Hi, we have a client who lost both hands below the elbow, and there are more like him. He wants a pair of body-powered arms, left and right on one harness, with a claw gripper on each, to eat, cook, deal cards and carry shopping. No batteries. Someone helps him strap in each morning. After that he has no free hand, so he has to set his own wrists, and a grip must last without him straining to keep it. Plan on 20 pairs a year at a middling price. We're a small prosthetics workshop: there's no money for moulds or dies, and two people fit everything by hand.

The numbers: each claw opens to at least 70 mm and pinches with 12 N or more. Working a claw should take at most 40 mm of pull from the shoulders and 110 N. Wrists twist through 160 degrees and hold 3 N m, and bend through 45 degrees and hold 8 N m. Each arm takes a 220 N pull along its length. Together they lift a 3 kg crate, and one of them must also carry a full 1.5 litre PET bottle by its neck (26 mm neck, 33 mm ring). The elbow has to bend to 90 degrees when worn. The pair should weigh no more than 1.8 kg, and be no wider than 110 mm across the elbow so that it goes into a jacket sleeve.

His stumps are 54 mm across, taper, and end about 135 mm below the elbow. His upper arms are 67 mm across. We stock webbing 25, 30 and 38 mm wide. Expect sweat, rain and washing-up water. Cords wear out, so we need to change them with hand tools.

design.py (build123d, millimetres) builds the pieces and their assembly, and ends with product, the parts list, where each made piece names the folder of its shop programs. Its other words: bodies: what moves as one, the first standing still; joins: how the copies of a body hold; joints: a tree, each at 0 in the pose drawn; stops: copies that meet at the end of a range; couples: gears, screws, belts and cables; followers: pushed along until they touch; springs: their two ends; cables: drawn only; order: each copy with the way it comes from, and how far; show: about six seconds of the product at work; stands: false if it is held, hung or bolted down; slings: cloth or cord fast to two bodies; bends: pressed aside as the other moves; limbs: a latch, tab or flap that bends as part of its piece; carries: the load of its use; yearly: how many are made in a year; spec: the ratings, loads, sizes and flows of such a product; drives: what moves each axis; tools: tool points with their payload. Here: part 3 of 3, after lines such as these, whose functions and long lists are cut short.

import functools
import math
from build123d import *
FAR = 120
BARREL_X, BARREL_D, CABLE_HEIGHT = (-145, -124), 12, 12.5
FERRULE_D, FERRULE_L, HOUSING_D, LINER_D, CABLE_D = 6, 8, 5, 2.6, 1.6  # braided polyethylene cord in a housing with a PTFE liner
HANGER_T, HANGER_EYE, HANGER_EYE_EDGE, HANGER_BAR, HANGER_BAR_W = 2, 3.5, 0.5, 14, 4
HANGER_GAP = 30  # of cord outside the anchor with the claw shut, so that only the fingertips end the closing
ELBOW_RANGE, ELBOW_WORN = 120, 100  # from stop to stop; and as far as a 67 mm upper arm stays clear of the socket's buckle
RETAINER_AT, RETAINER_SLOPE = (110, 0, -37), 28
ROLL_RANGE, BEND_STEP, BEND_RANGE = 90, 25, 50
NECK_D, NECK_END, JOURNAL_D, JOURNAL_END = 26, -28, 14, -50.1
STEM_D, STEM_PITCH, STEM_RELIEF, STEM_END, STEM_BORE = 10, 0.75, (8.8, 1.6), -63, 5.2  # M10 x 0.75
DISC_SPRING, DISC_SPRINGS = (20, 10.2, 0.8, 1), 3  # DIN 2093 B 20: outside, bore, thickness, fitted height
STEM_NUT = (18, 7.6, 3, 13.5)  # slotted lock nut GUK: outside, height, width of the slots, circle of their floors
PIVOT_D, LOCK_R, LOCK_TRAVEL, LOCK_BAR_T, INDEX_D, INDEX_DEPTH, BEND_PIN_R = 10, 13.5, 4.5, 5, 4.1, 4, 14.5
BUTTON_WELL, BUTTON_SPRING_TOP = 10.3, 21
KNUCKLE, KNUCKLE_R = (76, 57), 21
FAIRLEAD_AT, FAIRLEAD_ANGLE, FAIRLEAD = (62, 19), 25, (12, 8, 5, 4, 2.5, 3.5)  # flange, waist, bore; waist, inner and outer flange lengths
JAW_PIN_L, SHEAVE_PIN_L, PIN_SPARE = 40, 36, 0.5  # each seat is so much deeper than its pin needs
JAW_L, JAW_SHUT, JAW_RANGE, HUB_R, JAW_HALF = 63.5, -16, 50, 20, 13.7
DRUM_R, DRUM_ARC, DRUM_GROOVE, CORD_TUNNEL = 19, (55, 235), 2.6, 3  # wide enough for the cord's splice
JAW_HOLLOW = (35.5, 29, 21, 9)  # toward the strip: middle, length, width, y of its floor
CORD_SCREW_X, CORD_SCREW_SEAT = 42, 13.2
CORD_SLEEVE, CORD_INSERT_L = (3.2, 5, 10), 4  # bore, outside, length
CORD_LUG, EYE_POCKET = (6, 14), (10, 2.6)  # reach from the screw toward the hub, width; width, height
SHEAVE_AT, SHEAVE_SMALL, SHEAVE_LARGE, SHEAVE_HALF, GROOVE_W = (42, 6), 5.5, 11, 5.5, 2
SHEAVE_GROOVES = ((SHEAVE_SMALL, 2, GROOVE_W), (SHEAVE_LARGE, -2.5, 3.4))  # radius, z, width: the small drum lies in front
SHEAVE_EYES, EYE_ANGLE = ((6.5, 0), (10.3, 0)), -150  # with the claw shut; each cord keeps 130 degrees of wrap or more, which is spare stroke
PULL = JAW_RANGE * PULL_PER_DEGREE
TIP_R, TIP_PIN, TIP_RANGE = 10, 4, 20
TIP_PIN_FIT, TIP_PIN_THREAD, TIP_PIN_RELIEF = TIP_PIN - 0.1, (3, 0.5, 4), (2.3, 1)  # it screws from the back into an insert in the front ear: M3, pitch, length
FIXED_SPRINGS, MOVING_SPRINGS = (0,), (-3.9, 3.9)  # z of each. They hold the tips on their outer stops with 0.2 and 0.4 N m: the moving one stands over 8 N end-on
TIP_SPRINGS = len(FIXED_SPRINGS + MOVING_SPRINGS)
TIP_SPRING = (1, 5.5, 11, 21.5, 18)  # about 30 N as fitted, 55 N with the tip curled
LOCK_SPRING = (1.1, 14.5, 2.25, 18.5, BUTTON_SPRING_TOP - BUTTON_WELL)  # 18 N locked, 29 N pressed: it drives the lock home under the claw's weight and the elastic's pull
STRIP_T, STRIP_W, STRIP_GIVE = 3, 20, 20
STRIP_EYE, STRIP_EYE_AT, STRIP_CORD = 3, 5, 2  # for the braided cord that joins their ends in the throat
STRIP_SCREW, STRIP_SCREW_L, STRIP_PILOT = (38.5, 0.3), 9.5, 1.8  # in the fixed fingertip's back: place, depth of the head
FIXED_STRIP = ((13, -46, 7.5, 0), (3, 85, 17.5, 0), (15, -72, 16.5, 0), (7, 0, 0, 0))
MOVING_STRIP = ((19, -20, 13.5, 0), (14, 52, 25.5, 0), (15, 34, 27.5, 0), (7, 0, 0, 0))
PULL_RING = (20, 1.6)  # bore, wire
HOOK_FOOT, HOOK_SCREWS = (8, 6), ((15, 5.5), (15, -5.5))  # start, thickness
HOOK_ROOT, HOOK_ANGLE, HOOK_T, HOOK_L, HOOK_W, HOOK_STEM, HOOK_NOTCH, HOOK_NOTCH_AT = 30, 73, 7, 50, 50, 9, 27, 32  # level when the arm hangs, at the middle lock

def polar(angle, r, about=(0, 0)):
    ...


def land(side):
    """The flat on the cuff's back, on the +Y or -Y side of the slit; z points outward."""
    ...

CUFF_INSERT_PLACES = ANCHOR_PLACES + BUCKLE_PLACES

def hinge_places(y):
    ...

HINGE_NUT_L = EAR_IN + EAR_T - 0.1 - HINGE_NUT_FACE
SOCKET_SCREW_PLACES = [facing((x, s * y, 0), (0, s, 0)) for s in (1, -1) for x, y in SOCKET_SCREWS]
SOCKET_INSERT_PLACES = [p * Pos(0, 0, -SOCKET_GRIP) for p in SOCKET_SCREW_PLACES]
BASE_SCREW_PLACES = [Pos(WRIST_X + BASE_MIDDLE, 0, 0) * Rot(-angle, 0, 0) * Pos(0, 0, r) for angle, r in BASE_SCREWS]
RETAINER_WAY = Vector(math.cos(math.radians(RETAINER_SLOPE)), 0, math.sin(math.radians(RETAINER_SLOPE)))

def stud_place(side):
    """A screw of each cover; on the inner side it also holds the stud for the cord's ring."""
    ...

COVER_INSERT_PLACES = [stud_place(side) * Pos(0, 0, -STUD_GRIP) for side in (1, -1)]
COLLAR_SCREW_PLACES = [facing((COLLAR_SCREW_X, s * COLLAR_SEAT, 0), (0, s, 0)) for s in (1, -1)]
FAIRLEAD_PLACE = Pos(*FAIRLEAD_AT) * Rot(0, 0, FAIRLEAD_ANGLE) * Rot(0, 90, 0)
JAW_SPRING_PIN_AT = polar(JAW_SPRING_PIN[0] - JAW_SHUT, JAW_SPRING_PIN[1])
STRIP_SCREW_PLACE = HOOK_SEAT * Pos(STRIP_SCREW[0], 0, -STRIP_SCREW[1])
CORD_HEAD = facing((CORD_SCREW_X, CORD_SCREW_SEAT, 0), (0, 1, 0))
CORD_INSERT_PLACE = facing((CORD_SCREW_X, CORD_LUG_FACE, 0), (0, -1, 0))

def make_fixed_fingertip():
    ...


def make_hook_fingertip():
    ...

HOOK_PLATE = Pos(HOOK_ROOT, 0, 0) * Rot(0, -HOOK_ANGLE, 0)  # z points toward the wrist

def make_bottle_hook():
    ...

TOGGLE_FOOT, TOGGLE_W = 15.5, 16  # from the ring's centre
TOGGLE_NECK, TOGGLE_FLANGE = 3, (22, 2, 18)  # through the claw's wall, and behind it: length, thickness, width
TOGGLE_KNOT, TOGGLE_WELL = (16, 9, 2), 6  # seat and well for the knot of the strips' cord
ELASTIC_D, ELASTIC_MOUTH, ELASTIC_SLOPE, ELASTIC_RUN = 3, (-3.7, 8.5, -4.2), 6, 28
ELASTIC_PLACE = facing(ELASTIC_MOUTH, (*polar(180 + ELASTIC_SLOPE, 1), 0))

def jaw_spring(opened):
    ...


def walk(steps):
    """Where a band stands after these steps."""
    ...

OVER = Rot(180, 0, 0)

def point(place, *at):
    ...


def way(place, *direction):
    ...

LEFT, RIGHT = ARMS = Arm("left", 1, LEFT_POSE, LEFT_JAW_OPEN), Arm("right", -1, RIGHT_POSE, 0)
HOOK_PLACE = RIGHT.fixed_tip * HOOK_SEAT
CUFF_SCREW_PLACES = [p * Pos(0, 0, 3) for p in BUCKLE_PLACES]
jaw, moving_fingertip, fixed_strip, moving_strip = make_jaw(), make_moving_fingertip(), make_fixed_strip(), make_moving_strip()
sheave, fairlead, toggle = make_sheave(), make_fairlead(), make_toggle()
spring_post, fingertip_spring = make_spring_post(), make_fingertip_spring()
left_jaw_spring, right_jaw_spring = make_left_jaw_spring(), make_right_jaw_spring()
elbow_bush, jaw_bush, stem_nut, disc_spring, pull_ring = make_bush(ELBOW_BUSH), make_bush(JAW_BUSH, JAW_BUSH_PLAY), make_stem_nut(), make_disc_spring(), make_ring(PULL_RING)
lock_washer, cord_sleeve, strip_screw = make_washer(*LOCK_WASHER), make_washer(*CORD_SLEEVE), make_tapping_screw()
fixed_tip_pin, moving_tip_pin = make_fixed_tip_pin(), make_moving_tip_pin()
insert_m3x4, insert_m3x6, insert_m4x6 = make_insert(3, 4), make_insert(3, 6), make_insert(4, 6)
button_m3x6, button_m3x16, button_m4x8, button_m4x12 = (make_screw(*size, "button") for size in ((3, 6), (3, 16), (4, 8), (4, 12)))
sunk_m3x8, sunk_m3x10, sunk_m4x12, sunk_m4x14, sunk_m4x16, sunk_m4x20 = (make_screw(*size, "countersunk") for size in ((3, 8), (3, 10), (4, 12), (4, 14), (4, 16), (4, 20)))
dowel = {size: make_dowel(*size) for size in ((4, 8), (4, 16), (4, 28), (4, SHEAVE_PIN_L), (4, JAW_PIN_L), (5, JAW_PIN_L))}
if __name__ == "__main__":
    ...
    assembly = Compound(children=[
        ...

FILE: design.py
        *[a.jaw * turn * Pos(0, 0, JAW_HALF) * jaw_bush for a in ARMS for turn in (Location(), OVER)],  # Jaw bush
        *[a.jaw * Pos(*JAW_SPRING_PIN_AT, -14) * dowel[4, 28] for a in ARMS],  # Jaw spring pin
        *[a.jaw * CORD_INSERT_PLACE * insert_m3x4 for a in ARMS],  # Cord insert
        *[a.jaw * CORD_HEAD * OVER * cord_sleeve for a in ARMS],  # Cord sleeve
        *[a.jaw * CORD_HEAD * button_m3x16 for a in ARMS],  # Cord screw
        *[p * left_jaw_spring for p in LEFT.spring_places()],  # Left jaw spring
        *[p * right_jaw_spring for p in RIGHT.spring_places()],  # Right jaw spring
        *[a.at(SHEAVE_AT) * Rot(0, 0, a.side * (EYE_ANGLE - a.wound)) * sheave for a in ARMS],  # Sheave
        *[a.flat * FAIRLEAD_PLACE * fairlead for a in ARMS],  # Fairlead
        LEFT.fixed_tip * make_fixed_fingertip(),  # Fixed fingertip
        RIGHT.fixed_tip * make_hook_fingertip(),  # Hook fingertip
        *[a.moving_tip * moving_fingertip for a in ARMS],  # Moving fingertip
        *[p * insert_m3x4 for a in ARMS for p in a.front_ears],  # Tip insert
        *[a.front_ears[0] * Pos(0, 0, -TIP_PIN_THREAD[2]) * fixed_tip_pin for a in ARMS],  # Fixed tip pin
        *[a.front_ears[1] * Pos(0, 0, -TIP_PIN_THREAD[2]) * moving_tip_pin for a in ARMS],  # Moving tip pin
        *[p * fingertip_spring for a in ARMS for p in a.tip_spring_places()],  # Fingertip spring
        *[a.fixed_strip * fixed_strip for a in ARMS],  # Fixed strip
        *[a.moving_strip * moving_strip for a in ARMS],  # Moving strip
        *[a.fixed_tip * STRIP_SCREW_PLACE * strip_screw for a in ARMS],  # Strip screw
        *[a.toggle * toggle for a in ARMS],  # Toggle
        *[a.ring * pull_ring for a in ARMS],  # Pull ring
        HOOK_PLACE * make_bottle_hook(),  # Bottle hook
        *[HOOK_PLACE * Pos(x, y) * insert_m4x6 for x, y in HOOK_SCREWS],  # Hook insert
        *[HOOK_PLACE * Pos(x, y, HOOK_FOOT[1]) * sunk_m4x12 for x, y in HOOK_SCREWS],  # Hook screw
    ])


# ---- The product

BLACK, SILVER, WHITE, WEBBING = "#232326 plastic", "#cfd1d6 paint", "#f1f2f2 plastic", "#2b2b2e fabric"
MADE = {
    ("PA12", BLACK): ["Cuff frame", "Tab", "Cable anchor", "Forearm frame", "Panel", "Socket", "Collar", "Toggle"],
    ("PA12", SILVER): ["Cuff cover A", "Cuff cover B", "Forearm cover A", "Forearm cover B"],
    ("PA12", WHITE): ["Button", "Left claw front", "Left claw back", "Right claw front", "Right claw back", "Jaw", "Fixed fingertip", "Hook fingertip", "Moving fingertip", "Bottle hook"],
    ("fabric", WEBBING): ["Left cuff strap", "Right cuff strap", "Tab strap", "Left shoulder strap", "Right shoulder strap", "Left control strap", "Right control strap", "Socket strap", "Sleeve"],
    ("foam", "#55565a foam"): ["Cuff pad"],
    ("rubber", "#dfe2e4 rubber"): ["Fixed strip", "Moving strip"],
    ("rubber NBR", "black rubber"): ["Friction washer"],
    ("acetal (POM)", BLACK): ["Wrist base", "Sheave", "Fairlead"],
    ("aluminium 6061-T6", "black anodised aluminium"): ["Wrist core", "Lock bar"],
    ("stainless steel 303", "stainless steel"): ["Hinge nut", "Hinge sleeve", "Cord stud", "Wrist pin", "Spring post", "Fixed tip pin", "Moving tip pin"],
    ("stainless steel 304", "stainless steel"): ["Hanger", "Stop washer"],
    ("stainless steel 304", "black paint"): ["Strap plate"],
    ("stainless spring steel 301", "stainless steel"): ["Fingertip spring", "Lock spring"],
    ("spring steel", "zinc steel"): ["Left jaw spring", "Right jaw spring"],
}
STANDARD = {
    "Tab insert": "INSERT M3x4", "Cuff insert": "INSERT M3x4", "Claw insert": "INSERT M3x6", "Socket insert": "INSERT M4x6", "Cover insert": "INSERT M4x6", "Hook insert": "INSERT M4x6",
    "Tab screw": "ISO10642 M3x10", "Anchor screw": "ISO10642 M3x8", "Socket screw": "ISO10642 M4x14", "Base screw": "ISO10642 M4x16", "Side screw": "ISO10642 M4x20",
    "Cuff screw": "ISO7380 M3x6", "Collar screw": "ISO7380 M3x16", "Cover screw": "ISO7380 M4x8", "Stud screw": "ISO7380 M4x12", "Lock screw": "ISO7380 M4x8", "Hook screw": "ISO10642 M4x12",
    "Hinge screw": "ISO7380 M4x12", "Claw screw": "ISO4762 M3x20", "Cord screw": "ISO7380 M3x16", "Strip screw": f"TAPPING 2.2x{STRIP_SCREW_L}",
    "Cord insert": "INSERT M3x4", "Tip insert": "INSERT M3x4",
}  # hinge, lock, collar, cord and stud screws and the tip pins go in with low-strength thread-locker, which a hand key undoes
PINS = {
    "Jaw pin": ("hardened dowel pin ISO 8734", 5, JAW_PIN_L), "Cross pin": ("hardened dowel pin ISO 8734", 4, SHEAVE_PIN_L), "Jaw stop pin": ("hardened dowel pin ISO 8734", 4, JAW_PIN_L),
    "Jaw spring pin": ("hardened dowel pin ISO 8734", 4, 28), "Lock pin": ("hardened dowel pin ISO 8734", 4, 16), "Bend pin": ("hardened dowel pin ISO 8734", 4, 8),
    "Roll pin": ("grooved pin ISO 8740", 4, 16),
}
OTHER_BOUGHT = {  # name, material, finish, grams
    "Shoulder buckle": ("cam-lever buckle (webbing clip) for 38 mm webbing", "acetal (POM)", "#38383c plastic", 14),
    "Cuff buckle": ("screw-on cam buckle for 30 mm webbing", "acetal (POM)", BLACK, 5),
    "Socket buckle": ("three-bar slide buckle for 38 mm webbing", "acetal (POM)", "#38383c plastic", 4),
    "Socket liner": ("knitted stump sock, 3-ply, for a forearm", "fabric", "#77767a fabric", 12),
    "Strap adjuster": ("slide buckle (webbing clip) for 25 mm webbing", "acetal (POM)", BLACK, 3),
    "Back ring": ("welded harness ring 70 x 6", "stainless steel 316", "stainless steel", 54),
    "Pull ring": ("split key ring 20 x 1.6", "stainless steel 304", "stainless steel", 1),
    "Cord sleeve": ("spacer sleeve 5 x 3.2 x 10", "stainless steel 303", "stainless steel", 0.9),
    "Lock washer": ("wide washer ISO 7093 M4", "stainless steel 304", "stainless steel", 0.8),
    "Disc spring": ("disc spring DIN 2093 B 20 x 10.2 x 0.8, free height 1.35", "stainless spring steel 301", "stainless steel", 1.5),
    "Stem nut": ("self-locking slotted nut GUK M10 x 0.75", "stainless steel 304", "stainless steel", 6),
    "Ferrule": ("ferrule for 5 mm cable housing", "brass C260", "nickel", 1),
    "Elbow bush": ("flanged polymer plain bearing 8 x 10 x 5.5", "acetal (POM)", "dark grey plastic", 0.4),
    "Jaw bush": ("flanged polymer plain bearing 5 x 7 x 5", "acetal (POM)", "dark grey plastic", 0.2),
}

pieces = {name: {"folder": name.lower().replace(" ", "_"), "material": material, "finish": finish} for (material, finish), names in MADE.items() for name in names}

pieces |= {name: {"bought": part, "finish": "brass" if "insert" in name else "stainless steel"} for name, part in STANDARD.items()}
pieces |= {name: {"bought": f"{kind} {d} x {length}", "material": "stainless steel 420" if "hardened" in kind else "stainless steel 303", "finish": "stainless steel"} for name, (kind, d, length) in PINS.items()}
pieces |= {name: {"bought": part, "material": material, "finish": finish, "grams": grams} for name, (part, material, finish, grams) in OTHER_BOUGHT.items()}
for name in ("Fixed tip pin", "Moving tip pin"):
    pieces[name]["threads"] = [{"male": True, "d": TIP_PIN_THREAD[0], "pitch": TIP_PIN_THREAD[1], "from": [0, 0, TIP_PIN_THREAD[2]], "to": [0, 0, TIP_PIN_RELIEF[1]]}]
pieces["Stem nut"]["threads"] = [{"male": False, "d": STEM_D, "pitch": STEM_PITCH, "from": [0, 0, 0], "to": [0, 0, STEM_NUT[1]]}]
pieces["Hinge nut"]["threads"] = [{"male": False, "d": 4, "pitch": 0.7, "from": [0, 0, 0], "to": [0, 0, HINGE_NUT_L]}]
pieces["Wrist core"]["threads"] = [{"male": True, "d": STEM_D, "pitch": STEM_PITCH, "from": [STEM_END, 0, 0], "to": [JOURNAL_END - STEM_RELIEF[1], 0, 0]}]


def bodies(a):
    hook = ["Bottle hook-1", "Hook insert-1", "Hook insert-2", "Hook screw-1", "Hook screw-2"] * (a is RIGHT)
    each = lambda *names: [a.one(name) for name in names]
    links = {
        "hanger": [a.one("Hanger")],
        "forearm": each("Forearm frame", "Forearm cover A", "Forearm cover B", "Panel", "Socket", "Socket strap", "Socket buckle", "Sleeve", "Socket liner", "Cover screw", "Cord stud", "Stud screw", "Wrist base", "Roll pin")
        + a.all("Elbow bush", 2) + a.all("Socket insert", 4) + a.all("Socket screw", 4) + a.all("Base screw", 2) + a.all("Side screw", 2) + a.all("Cover insert", 2) + ["Pull ring-2"] * (a is RIGHT),  # the elastic keeps the ring in the stud's groove
        "wrist": each("Wrist core", "Friction washer", "Stop washer", "Stem nut", "Collar", "Bend pin") + a.all("Disc spring", DISC_SPRINGS) + a.all("Collar screw", 2) + a.all("Ferrule", 2)[1:],
        "claw": [a.own("claw front"), a.own("claw back"), a.own("jaw spring"), a.own("jaw spring", 2), a.all("Fingertip spring", TIP_SPRINGS)[0]] + each("Jaw pin", "Jaw stop pin", "Cross pin", "Spring post", "Fairlead", "Toggle", "Lock spring")
        + a.all("Claw insert", 4) + a.all("Claw screw", 4) + ["Pull ring-1"] * (a is LEFT) + hook,
        "lock": each("Wrist pin", "Button", "Lock bar", "Lock washer", "Lock screw") + a.all("Lock pin", 2),
        "sheave": each("Sheave"),
        "jaw": each("Jaw", "Jaw spring pin", "Cord insert", "Cord sleeve", "Cord screw") + a.all("Jaw bush", 2) + a.all("Fingertip spring", TIP_SPRINGS)[1:],
        "fixed fingertip": [a.fingertip(), a.all("Tip insert", 2)[0]] + each("Fixed tip pin", "Fixed strip", "Strip screw"),
        "moving fingertip": each("Moving fingertip", "Moving tip pin", "Moving strip") + a.all("Tip insert", 2)[1:],
    }
    return {f"{a.name} {link}": copies for link, copies in links.items()}


def joins(a):
    def join(kind, host, *copies):
        return [[copy, host, kind] for copy in copies]

    cuff, forearm, ferrules = a.one("Cuff frame"), a.one("Forearm frame"), a.all("Ferrule", 2)
    cross_pins = [a.one(name) for name in ("Jaw pin", "Jaw stop pin", "Cross pin", "Spring post")]
    return [
        *join("glue", cuff, a.one("Cuff cover A"), a.one("Cuff cover B"), a.one("Cuff pad")),
        *join("press", cuff, *a.all("Cuff insert", 4)),  # all inserts are knurled, and pressed in hot
        *join("press", a.one("Tab"), *a.all("Tab insert", 2)),
        *join("glue", a.one("Cable anchor"), ferrules[0]),
        *join("sew", a.one("Shoulder buckle"), a.one("Tab strap")),  # sewn to itself round the buckle's bar, as is the socket strap, and the cuff strap round its bridge
        *join("sew", cuff, a.own("cuff strap")),
        *join("clamp", a.one("Shoulder buckle"), a.own("shoulder strap")),
        *join("tie", "Back ring-1", a.own("shoulder strap"), a.own("control strap")),  # webbing looped round a bar, and sewn to itself or held by its adjuster
        *join("clamp", a.one("Strap adjuster"), a.own("control strap")),
        *join("tie", a.one("Hanger"), a.own("control strap")),
        *join("tie", a.one("Strap plate"), a.one("Tab strap")),
        *join("press", forearm, *a.all("Elbow bush", 2), *a.all("Cover insert", 2)),
        *join("snap", forearm, a.one("Panel")),
        *join("press", a.one("Socket"), *a.all("Socket insert", 4)),
        *join("glue", a.one("Socket"), a.one("Sleeve"), a.one("Socket liner")),
        *join("sew", a.one("Sleeve"), a.one("Socket liner")),
        *join("tie", a.one("Socket"), a.one("Socket strap")),  # drawn tight round it, and held by its buckle
        *join("sew", a.one("Socket strap"), a.one("Socket buckle")),
        *join("press", a.one("Wrist base"), a.one("Roll pin")),
        *join("press", a.one("Wrist core"), a.one("Bend pin")),
        *join("glue", a.one("Wrist core"), ferrules[1]),
        *join("glue", a.one("Wrist pin"), a.one("Button")),
        *join("press", a.one("Lock bar"), *a.all("Lock pin", 2)),
        *join("press", a.own("claw front"), *a.all("Claw insert", 4)),
        *join("press", a.one("Jaw"), *a.all("Jaw bush", 2), a.one("Jaw spring pin"), a.one("Cord insert")),
        *join("press", a.fingertip(), a.all("Tip insert", 2)[0]),
        *join("press", a.one("Moving fingertip"), a.all("Tip insert", 2)[1]),
        *join("glue", a.fingertip(), a.one("Fixed strip")),
        *join("glue", a.one("Moving fingertip"), a.one("Moving strip")),
        *join("press", a.own("claw front"), *cross_pins),
    ]


SHEAVE_PER_MM = math.degrees(1 / SHEAVE_LARGE)


def joints(a):
    def joint(name, kind, on, moves, place, axis, low, high, **more):
        on = on if on == "harness" else f"{a.name} {on}"
        return {"name": f"{a.name} {name}", "type": kind, "on": on, "moves": f"{a.name} {moves}", "at": point(place, 0, 0, 0), "axis": way(place, *axis), "range": [round(low, 2), round(high, 2)], **more}

    pull, clear = (-a.pulled, PULL - a.pulled), {f"{a.name} pull": 25}
    return [
        joint("elbow", "hinge", "harness", "forearm", a.fore, (0, -1, 0), -a.flexed, ELBOW_RANGE - a.flexed, holds_by="hand"),  # the wearer's stump moves and holds it
        joint("wrist roll", "hinge", "forearm", "wrist", a.stem, (1, 0, 0), -ROLL_RANGE - a.rolled, ROLL_RANGE - a.rolled, holds_by=[a.one("Friction washer"), a.one("Wrist base")]),
        joint("wrist bend", "hinge", "wrist", "claw", a.flat, (0, 0, -1), -BEND_STEP, BEND_RANGE - BEND_STEP, holds_by=[a.all("Lock pin", 2)[0], a.one("Wrist core")], after={f"{a.name} wrist lock": LOCK_TRAVEL}),
        joint("wrist lock", "slide", "claw", "lock", a.claw, (0, 0, -1), 0, LOCK_TRAVEL),
        joint("pull", "slide", "harness", "hanger", a.line * Pos(HANGER_GAP + a.pulled, 0, 0), (1, 0, 0), *pull, holds_by="hand"),  # the wearer's shoulder, against the jaw springs
        joint("sheave", "hinge", "claw", "sheave", a.flat * Pos(*SHEAVE_AT), (0, 0, -1), *[mm * SHEAVE_PER_MM for mm in pull]),
        joint("jaw", "hinge", "claw", "jaw", a.jaw, (0, 0, 1), -a.opened, JAW_RANGE - a.opened),
        # Small things leave both tips on their stops. From about 50 mm, or pushed deep into the throat, a thing draws the strips taut:
        # they curl the moving tip by up to 12 degrees, and the fixed one by up to 7 unless the thing lies on it
        joint("fixed fingertip", "hinge", "claw", "fixed fingertip", a.fixed_tip, (0, 0, 1), 0, TIP_RANGE, after=clear),
        joint("moving fingertip", "hinge", "jaw", "moving fingertip", a.moving_tip, (0, 0, -1), 0, TIP_RANGE, after=clear),
    ]


def stops(a):
    ends = {j["name"]: j["range"] for j in joints(a)}
    meet = {
        "elbow": [[a.one("Forearm frame"), a.one("Cuff frame")]] * 2,
        "wrist roll": [[a.one("Stop washer"), a.one("Roll pin")]] * 2,
        "wrist bend": [[a.own("claw front"), a.one("Bend pin")]] * 2,
        "wrist lock": [[a.one("Lock bar"), a.own("claw back")], [a.one("Button"), a.own("claw front")]],
        "jaw": [[a.one("Moving strip"), a.one("Fixed strip")], [a.one("Jaw"), a.one("Jaw stop pin")]],
        "fixed fingertip": [[a.fingertip(), a.own("claw front")]] * 2,
        "moving fingertip": [[a.one("Moving fingertip"), a.one("Jaw")]] * 2,
    }
    return [{"joint": f"{a.name} {name}", "at": at, "between": pair} for name, pairs in meet.items() for at, pair in zip(ends[f"{a.name} {name}"], pairs)]


def couples(a):
    return [
        {"follows": f"{a.name} sheave", "drive": f"{a.name} pull", "ratio": round(SHEAVE_PER_MM, 4), "cable": True},
        {"follows": f"{a.name} jaw", "drive": f"{a.name} sheave", "ratio": round(SHEAVE_SMALL / DRUM_R, 5), "cable": True},
    ]


def springs(a):
    def spring(copy, place, length, start, end):
        return {"copy": copy, "from": [f"{a.name} {start}", point(place, 0, 0, 0)], "to": [f"{a.name} {end}", point(place, 0, 0, length)]}

    tips = zip(a.all("Fingertip spring", TIP_SPRINGS), a.tip_spring_places(), [("claw", "fixed fingertip")] * len(FIXED_SPRINGS) + [("jaw", "moving fingertip")] * len(MOVING_SPRINGS))
    return [
        *[spring(a.own("jaw spring", k + 1), place, jaw_spring(a.opened)[4], "claw", "jaw") for k, place in enumerate(a.spring_places())],
        *[spring(copy, place, TIP_SPRING[4], *between) for copy, place, between in tips],
        spring(a.one("Lock spring"), a.claw * Pos(0, 0, BUTTON_WELL), LOCK_SPRING[4], "claw", "lock"),
    ]


def cables(a):
    def via(link, place, at, heading):
        return [link if link == "harness" else f"{a.name} {link}", point(place, *at), way(place, *heading)]

    def round_of(link, place, r, z, angles, sense):
        return [via(link, place, (*polar(angle, r), z), (*polar(angle + sense * 90, 1), 0)) for angle in angles]

    sheave, hub, eye = a.flat * Pos(*SHEAVE_AT), a.flat * Pos(*KNUCKLE), EYE_ANGLE - a.wound
    small, large = (a.side * z for _, z, _ in SHEAVE_GROOVES)
    bow = 100 - a.flexed
    retainer = lambda along: tuple(Vector(RETAINER_AT) + RETAINER_WAY * along)
    housing = [  # 265 long from anchor to forearm: it bows behind the straight arm, and slips to the side of the bent elbow
        via("harness", a.anchor, (BARREL_X[1] + 4, 0, CABLE_HEIGHT), (1, 0, 0)),
        via("harness", a.anchor, (-72, 0, CABLE_HEIGHT + 7), (1, 0, 0.35)),
        via("forearm", a.fore, (-15, -36, -bow), (1, 0, -0.35)),
        via("forearm", a.fore, (40, -20, 6 - bow), (1, 0.6, 0.45)),
        via("forearm", a.fore, retainer(-20), RETAINER_WAY),
        via("forearm", a.fore, retainer(45), RETAINER_WAY),
        via("forearm", a.stem, (STEM_END - 4, 0, 0), (1, 0, 0)),
    ]
    liner = [via("harness", a.line, (a.lead, 0, 0), (-1, 0, 0)), via("harness", a.throat, (0, 0, 0), (1, 0, 0))]  # it runs on through the anchor's mouth, so that the cord doesn't rub on nylon
    upper_end = [via("hanger", a.hanger, (0, 0, HANGER_T / 2), (-1, 0, 0)), *liner]
    lower_end = [
        via("wrist", a.wrist, (-8, 0, 0), (1, 0, 0)),
        via("claw", a.flat, (8, -1.4, 0), (1, -0.11, 0)),
        via("claw", a.flat, (20, -2.7, large / 4), (1, -0.11, large / 25)),
        *round_of("claw", sheave, SHEAVE_LARGE, large, (-95, -40, 15), 1),
        *round_of("sheave", sheave, SHEAVE_LARGE, large, (eye - 50, eye), 1),
    ]
    splice, eye_l = a.jaw * Pos(CORD_SCREW_X, JAW_HOLLOW[3] - EYE_POCKET[1] / 2) * Rot(90, 0, 0), 2 * CORD_LUG[0]
    jaw_cord = [
        via("jaw", splice, (-eye_l, 0, 0), (1, -0.3, 0)),
        *round_of("jaw", splice, (CORD_SLEEVE[1] + CABLE_D) / 2, 0, (-105, -35, 35, 105), 1),
        via("jaw", splice, (-eye_l, 0, 0), (-1, -0.3, 0)),
        via("jaw", a.jaw, (JAW_HOLLOW[0] - 10, JAW_HOLLOW[3] - CABLE_D / 2, 0), (-1, 0, 0)),
        *round_of("jaw", a.jaw, DRUM_R, 0, (DRUM_ARC[0], 90, 125), 1),
        *round_of("claw", hub, DRUM_R, 0, (170,), 1),
        *round_of("claw", sheave, SHEAVE_SMALL, small, (-10, -70), -1),
        *round_of("sheave", sheave, SHEAVE_SMALL, small, (eye + 30, eye), -1),
    ]
    # One cord joins the strips' ends, and slides through the eye of a second, so that both strips share the pull. The second runs through the fairlead
    # and straight to the toggle, 2 mm clear of the sheave. It is knotted there just taut with the claw fully open; its slack is left out
    fairlead, (_, knot_y, knot_z) = a.flat * FAIRLEAD_PLACE, TOGGLE_KNOT
    eyes = [via(link, strip * walk(steps), (-STRIP_EYE_AT, 0, 0), (0.5, 0, side)) for link, strip, steps, side in (("fixed fingertip", a.fixed_strip, FIXED_STRIP, 1), ("moving fingertip", a.moving_strip, MOVING_STRIP, -1))]
    mouth, lip = via("claw", fairlead, (0, 0, 4.5), (0, 0, -1)), (FAIRLEAD[2] - STRIP_CORD) / 2
    tether = [mouth, via("claw", fairlead, (0, -lip, -3.4), (0, -0.4, -1)), via("claw", fairlead, (0, -lip - 2, -5.2), (0, -1, -0.35)),
              *[via("claw", a.toggle, (TOGGLE_KNOT[0], y, knot_z), (0, -1, 0)) for y in (TOGGLE_FOOT + TOGGLE_NECK + TOGGLE_FLANGE[1], knot_y - 3)]]
    channel = a.toggle * ELASTIC_PLACE
    leaves = (a.ring.inverse() * channel).position
    elastic = [via("claw", channel, (0, 0, -ELASTIC_RUN), (0, 0, 1)), via("claw", channel, (0, 0, -1), (0, 0, 1)), via("claw", a.toggle, tuple(Vector(ELASTIC_MOUTH) + (-4, -1.8, 0.5)), (-1, -0.5, 0.25)),
               via("forearm", a.ring, (sum(PULL_RING) / 2, 0, 0), tuple(-leaves))]
    runs = [(HOUSING_D, "black plastic", housing), (LINER_D, "white plastic", liner + housing[:1]), (CABLE_D, "white plastic", upper_end + housing + lower_end), (CABLE_D, "white plastic", jaw_cord),
            *[(STRIP_CORD, "black plastic", run) for run in (tether, *[[end, mouth] for end in eyes])], *[(ELASTIC_D, "black rubber", elastic)] * (a is RIGHT)]
    return [{"d": d, "finish": finish, "through": through} for d, finish, through in runs]


def order(a):
    def put(copies, place=None, direction=(0, 0, 1), travel=30):
        step = {"put": [copies] if isinstance(copies, str) else copies}
        return step | {"from": way(place, *direction), "travel": travel} if place else step

    def each(copies, link, places, travel=25):
        return [put(copy, link * place, travel=travel) for copy, place in zip(copies, places)]

    def laid(copy, how="threaded"):
        return {"put": [copy], "in_place": how}

    def group(name, *steps):
        return {"group": f"{a.name} {name}", "steps": list(steps)}

    built = lambda name: f"@{a.name} {name}"
    back, distal, proximal = (0, 0, -1), (1, 0, 0), (-1, 0, 0)
    ferrules, tip_springs = a.all("Ferrule", 2), a.all("Fingertip spring", TIP_SPRINGS)
    right = a is RIGHT
    hook = [put("Bottle hook-1", HOOK_PLACE), put(["Hook screw-1", "Hook screw-2"], HOOK_PLACE)] * right
    tip_inserts, cord_head = a.all("Tip insert", 2), a.jaw * CORD_HEAD
    return [
        group("jaw", put(a.one("Jaw")), *each(a.all("Jaw bush", 2), a.jaw, (Location(), OVER)), put(a.one("Jaw spring pin"), a.jaw),
              put(a.one("Cord insert"), a.jaw * CORD_INSERT_PLACE)),
        group("fixed tip", put(a.fingertip()), put(tip_inserts[0], a.claw), put(a.one("Fixed strip"), a.fixed_strip, back), put(a.one("Strip screw"), a.fixed_tip * STRIP_SCREW_PLACE)),
        group("moving tip", put(a.one("Moving fingertip")), put(tip_inserts[1], a.claw), put(a.one("Moving strip"), a.moving_strip)),
        group("back half", put(a.own("claw back")), *[put("Hook insert-1", HOOK_PLACE)] * right),
        group("core", put(a.one("Wrist core")), put(a.one("Bend pin"), a.wrist), put(ferrules[1], a.wrist, proximal)),
        group("push button", put(a.one("Wrist pin")), put(a.one("Button"), a.claw)),
        group("lock bar", put(a.one("Lock bar")), put(a.all("Lock pin", 2), a.claw)),
        group("base", put(a.one("Wrist base")), put(a.one("Roll pin"), a.stem, proximal)),
        group("claw", put(a.own("claw front")), put(a.all("Claw insert", 4), a.claw, back), *[put("Hook insert-2", HOOK_PLACE)] * right,
              put([a.one(pin) for pin in ("Jaw pin", "Jaw stop pin", "Cross pin", "Spring post")], a.claw, back, 45),
              put(a.one("Lock spring"), a.claw), put(built("push button"), a.claw, travel=45), put(built("core"), a.claw, back, 45),
              # The jaw goes in folded by JAW_FOLD, so that both springs drop onto their pins slack. The cords are laid and knotted in the open half
              put(a.own("jaw spring", 2), a.claw, back, 45), put(built("jaw"), a.claw, back, 45), put(a.own("jaw spring"), a.claw, back),
              put(a.one("Sheave"), a.claw, back), put([a.one("Fairlead"), a.one("Toggle")], a.claw, back), put(built("back half"), a.claw, back), put(a.all("Claw screw", 4), a.claw, back),
              put(built("lock bar"), a.claw, back), put(a.one("Lock washer"), a.claw, back), put(a.one("Lock screw"), a.claw, back),
              # With every pin held at both ends, the jaw is lifted against its springs. Each fingertip is pushed home on its springs, and gets its pin
              *[put(copy, place) for copy, place in zip(tip_springs, a.tip_spring_places())],
              put(built("fixed tip"), a.joints[0], distal, 40), put(a.one("Fixed tip pin"), a.claw, back, 50), put(built("moving tip"), a.joints[1], distal), put(a.one("Moving tip pin"), a.claw, back, 40), *hook,
              put(a.one("Cord sleeve"), cord_head), put(a.one("Cord screw"), cord_head),  # through the jaw cord's eye
              put(a.one("Collar"), a.wrist, proximal, 70), *each(a.all("Collar screw", 2), a.wrist, COLLAR_SCREW_PLACES),
              put(a.one("Friction washer"), a.wrist, proximal, 40), put(built("base"), a.wrist, proximal, 40),
              *[put(copy, a.wrist, proximal) for copy in (a.one("Stop washer"), *a.all("Disc spring", DISC_SPRINGS), a.one("Stem nut"))]),
        group("lining", put(a.one("Socket liner")), put(a.one("Sleeve"), a.fore, distal, 170)),
        group("socket", put(a.one("Socket")), *each(a.all("Socket insert", 4), a.fore, SOCKET_INSERT_PLACES), put(built("lining"), a.fore, proximal, 130),
              put(a.one("Socket buckle"), a.fore), laid(a.one("Socket strap"))),
        group("forearm", put(a.one("Forearm frame")), *each(a.all("Elbow bush", 2), a.fore, [p * OVER for p in hinge_places(0)], 15), *each(a.all("Cover insert", 2), a.fore, COVER_INSERT_PLACES),
              put(built("socket"), a.fore, proximal, 170), put(built("claw"), a.fore, distal, 70), *each(a.all("Base screw", 2), a.fore, BASE_SCREW_PLACES[::2]),
              put(a.one("Forearm cover A"), a.fore, (0, 1, 0), 50), put(a.one("Forearm cover B"), a.fore, (0, -1, 0), 50),
              *each(a.all("Side screw", 2), a.fore, BASE_SCREW_PLACES[1::2]), *each(a.all("Socket screw", 4), a.fore, SOCKET_SCREW_PLACES),
              put(a.one("Panel"), a.fore), put(a.one("Cover screw"), a.fore * stud_place(a.side)), put(a.one("Cord stud"), a.stud), put(a.one("Stud screw"), a.stud), laid(a.one("Pull ring"), "opened")),
        group("tab strap", put(a.one("Tab strap")), *[{"put": [a.one(name)], "along": a.one("Tab strap")} for name in ("Strap plate", "Shoulder buckle")]),  # threaded on before it is sewn
        group("tab", put(a.one("Tab")), put(a.all("Tab insert", 2), a.cuff, back)),
        group("anchor", put(a.one("Cable anchor")), put(ferrules[0], a.anchor, distal, 15)),
        group("cuff", put(a.one("Cuff frame")), *each(a.all("Cuff insert", 4), a.cuff, CUFF_INSERT_PLACES), *each(a.all("Hinge nut", 2), a.cuff, [p * OVER for p in hinge_places(0)], 15),
              put(a.one("Cuff cover A"), a.cuff, (0, 1, 0), 50), put(a.one("Cuff cover B"), a.cuff, (0, -1, 0), 50),
              put(built("tab strap"), a.cuff), put(built("tab"), a.cuff), put(a.all("Tab screw", 2), a.cuff, back, 15), put(a.one("Cuff pad"), a.cuff, proximal, 80),
              laid(a.own("cuff strap")), put(a.one("Cuff buckle"), a.cuff * land(1)), *each(a.all("Cuff screw", 2), a.cuff, CUFF_SCREW_PLACES, 15),
              put(built("anchor"), a.anchor), put(a.all("Anchor screw", 2), a.anchor)),
        group("arm", put(built("cuff")), put(built("forearm"), a.cuff, distal, 70),
              *each(a.all("Hinge sleeve", 2), a.cuff, hinge_places(0)), *each(a.all("Hinge screw", 2), a.cuff, hinge_places(0))),
    ]


def harness_order(a):
    return [{"put": [f"@{a.name} arm"], "from": way(a.cuff, 1, 0, 0), "travel": 100},
            {"put": [a.one("Hanger"), a.one("Strap adjuster")], "from": way(a.line, 0, 0, 1), "travel": 20},
            *[{"put": [a.own(strap)], "in_place": "threaded"} for strap in ("shoulder strap", "control strap")]]


def both(part):
    return [item for a in ARMS for item in part(a)]


product = {
    "name": "Body-powered arm prostheses with claw grippers, left and right on one harness",
    "yearly": 20,
    "pieces": pieces,
    "bodies": {"harness": ["Cuff frame-1", "Cuff frame-2"], **bodies(LEFT), **bodies(RIGHT)},
    "joins": both(joins) + [["Pull ring-1", "Toggle-1", "linked"], ["Hook insert-1", "Right claw back-1", "press"], ["Hook insert-2", "Right claw front-1", "press"]],
    "joints": both(joints),
    "stops": both(stops),
    "couples": both(couples),
    "springs": both(springs),
    "limbs": [{"name": f"{a.name} strip", "of": a.one("Moving strip"), "box": [[MOVING_STRIP[0][0], -STRIP_W, -FAR], [FAR, STRIP_W, FAR]], "at": point(a.moving_strip, MOVING_STRIP[0][0], 0, 0),
               "axis": way(a.moving_strip, 0, -1, 0), "range": [0, STRIP_GIVE]} for a in ARMS],
    "followers": [{"joint": f"{a.name} strip", "between": [f"{a.name} strip", a.one("Jaw")], "toward": -1} for a in ARMS],  # the hub bends the strip as the fingertip curls
    "slings": [[a.own("control strap"), "harness", f"{a.name} hanger"] for a in ARMS],
    "bends": [[a.one("Fixed strip"), other] for a in ARMS for other in (a.own("claw front"), a.own("claw back"), a.one("Fairlead"))]
    + [[a.one("Moving strip"), a.own("jaw spring", k)] for a in ARMS for k in (1, 2)],  # the springs' hooks stand a little proud of the hub
    # No supply rail, board or wire: the wearer's shoulders pull the control cables, and springs shut the claws.
    "cables": both(cables),
    "order": [*both(order), {"put": ["Back ring-1"]}, *both(harness_order)],
    "show": [
        {"move": {"left elbow": 45, "right elbow": 60}, "seconds": 1},
        {"move": {"left pull": 27, "right pull": 33}, "seconds": 0.7},
        {"move": {"left pull": 12, "right pull": 25, "left fixed fingertip": 7, "left moving fingertip": 6, "right moving fingertip": 12}, "seconds": 0.6},
        {"move": {"left elbow": ELBOW_WORN - LEFT.flexed, "right elbow": ELBOW_WORN - RIGHT.flexed, "left wrist roll": -70, "right wrist roll": 60, "left wrist lock": LOCK_TRAVEL, "right wrist lock": LOCK_TRAVEL}, "seconds": 1},
        {"move": {"left wrist bend": -BEND_STEP, "right wrist bend": BEND_STEP}, "seconds": 0.6},
        {"move": {"left wrist bend": 0, "right wrist bend": 0, "left wrist roll": 0, "right wrist roll": 0}, "seconds": 0.8},
        {"move": {"left pull": 27, "right pull": 33, "left wrist lock": 0, "right wrist lock": 0, **{f"{a.name} {tip} fingertip": 0 for a in ARMS for tip in ("fixed", "moving")}}, "seconds": 0.5},
        {"move": {"left pull": -5, "right pull": 0}, "seconds": 0.6},
        {"move": {"left elbow": 0, "right elbow": 0, "left pull": 0}, "seconds": 1},
    ],
    "drives": [],  # body-powered: no motor, servo or cylinder
    "stands": False,  # worn
    "tools": [  # a crate's handle on the root of the fixed finger; a bottle in the hook
        {"on": "Left claw front-1", "at": point(LEFT.flat, 80, 5.7, 0), "payload_kg": 1.5},
        {"on": "Bottle hook-1", "at": point(HOOK_PLACE * HOOK_PLATE, HOOK_NOTCH_AT, 0, 0), "payload_kg": 1.5},
    ],
    "carries": [{"on": ["Bottle hook-1"], "newtons": 15}],  # a full 1.5 litre bottle
    "spec": {
        "grams": 1800,
        "work": [{"drive": f"{a.name} pull", "by": "arm", "out": f"{a.name} jaw", "travel": JAW_RANGE} for a in ARMS],
        "loads": [load for a in ARMS for load in (
            {"on": a.one("Wrist core"), "newtons": 220, "way": way(a.fore, 1, 0, 0), "at": point(a.wrist, 0, 0, 0)},
            {"joint": f"{a.name} wrist bend", "newton_metres": 8},
            {"joint": f"{a.name} wrist roll", "newton_metres": 3})],
    },
}
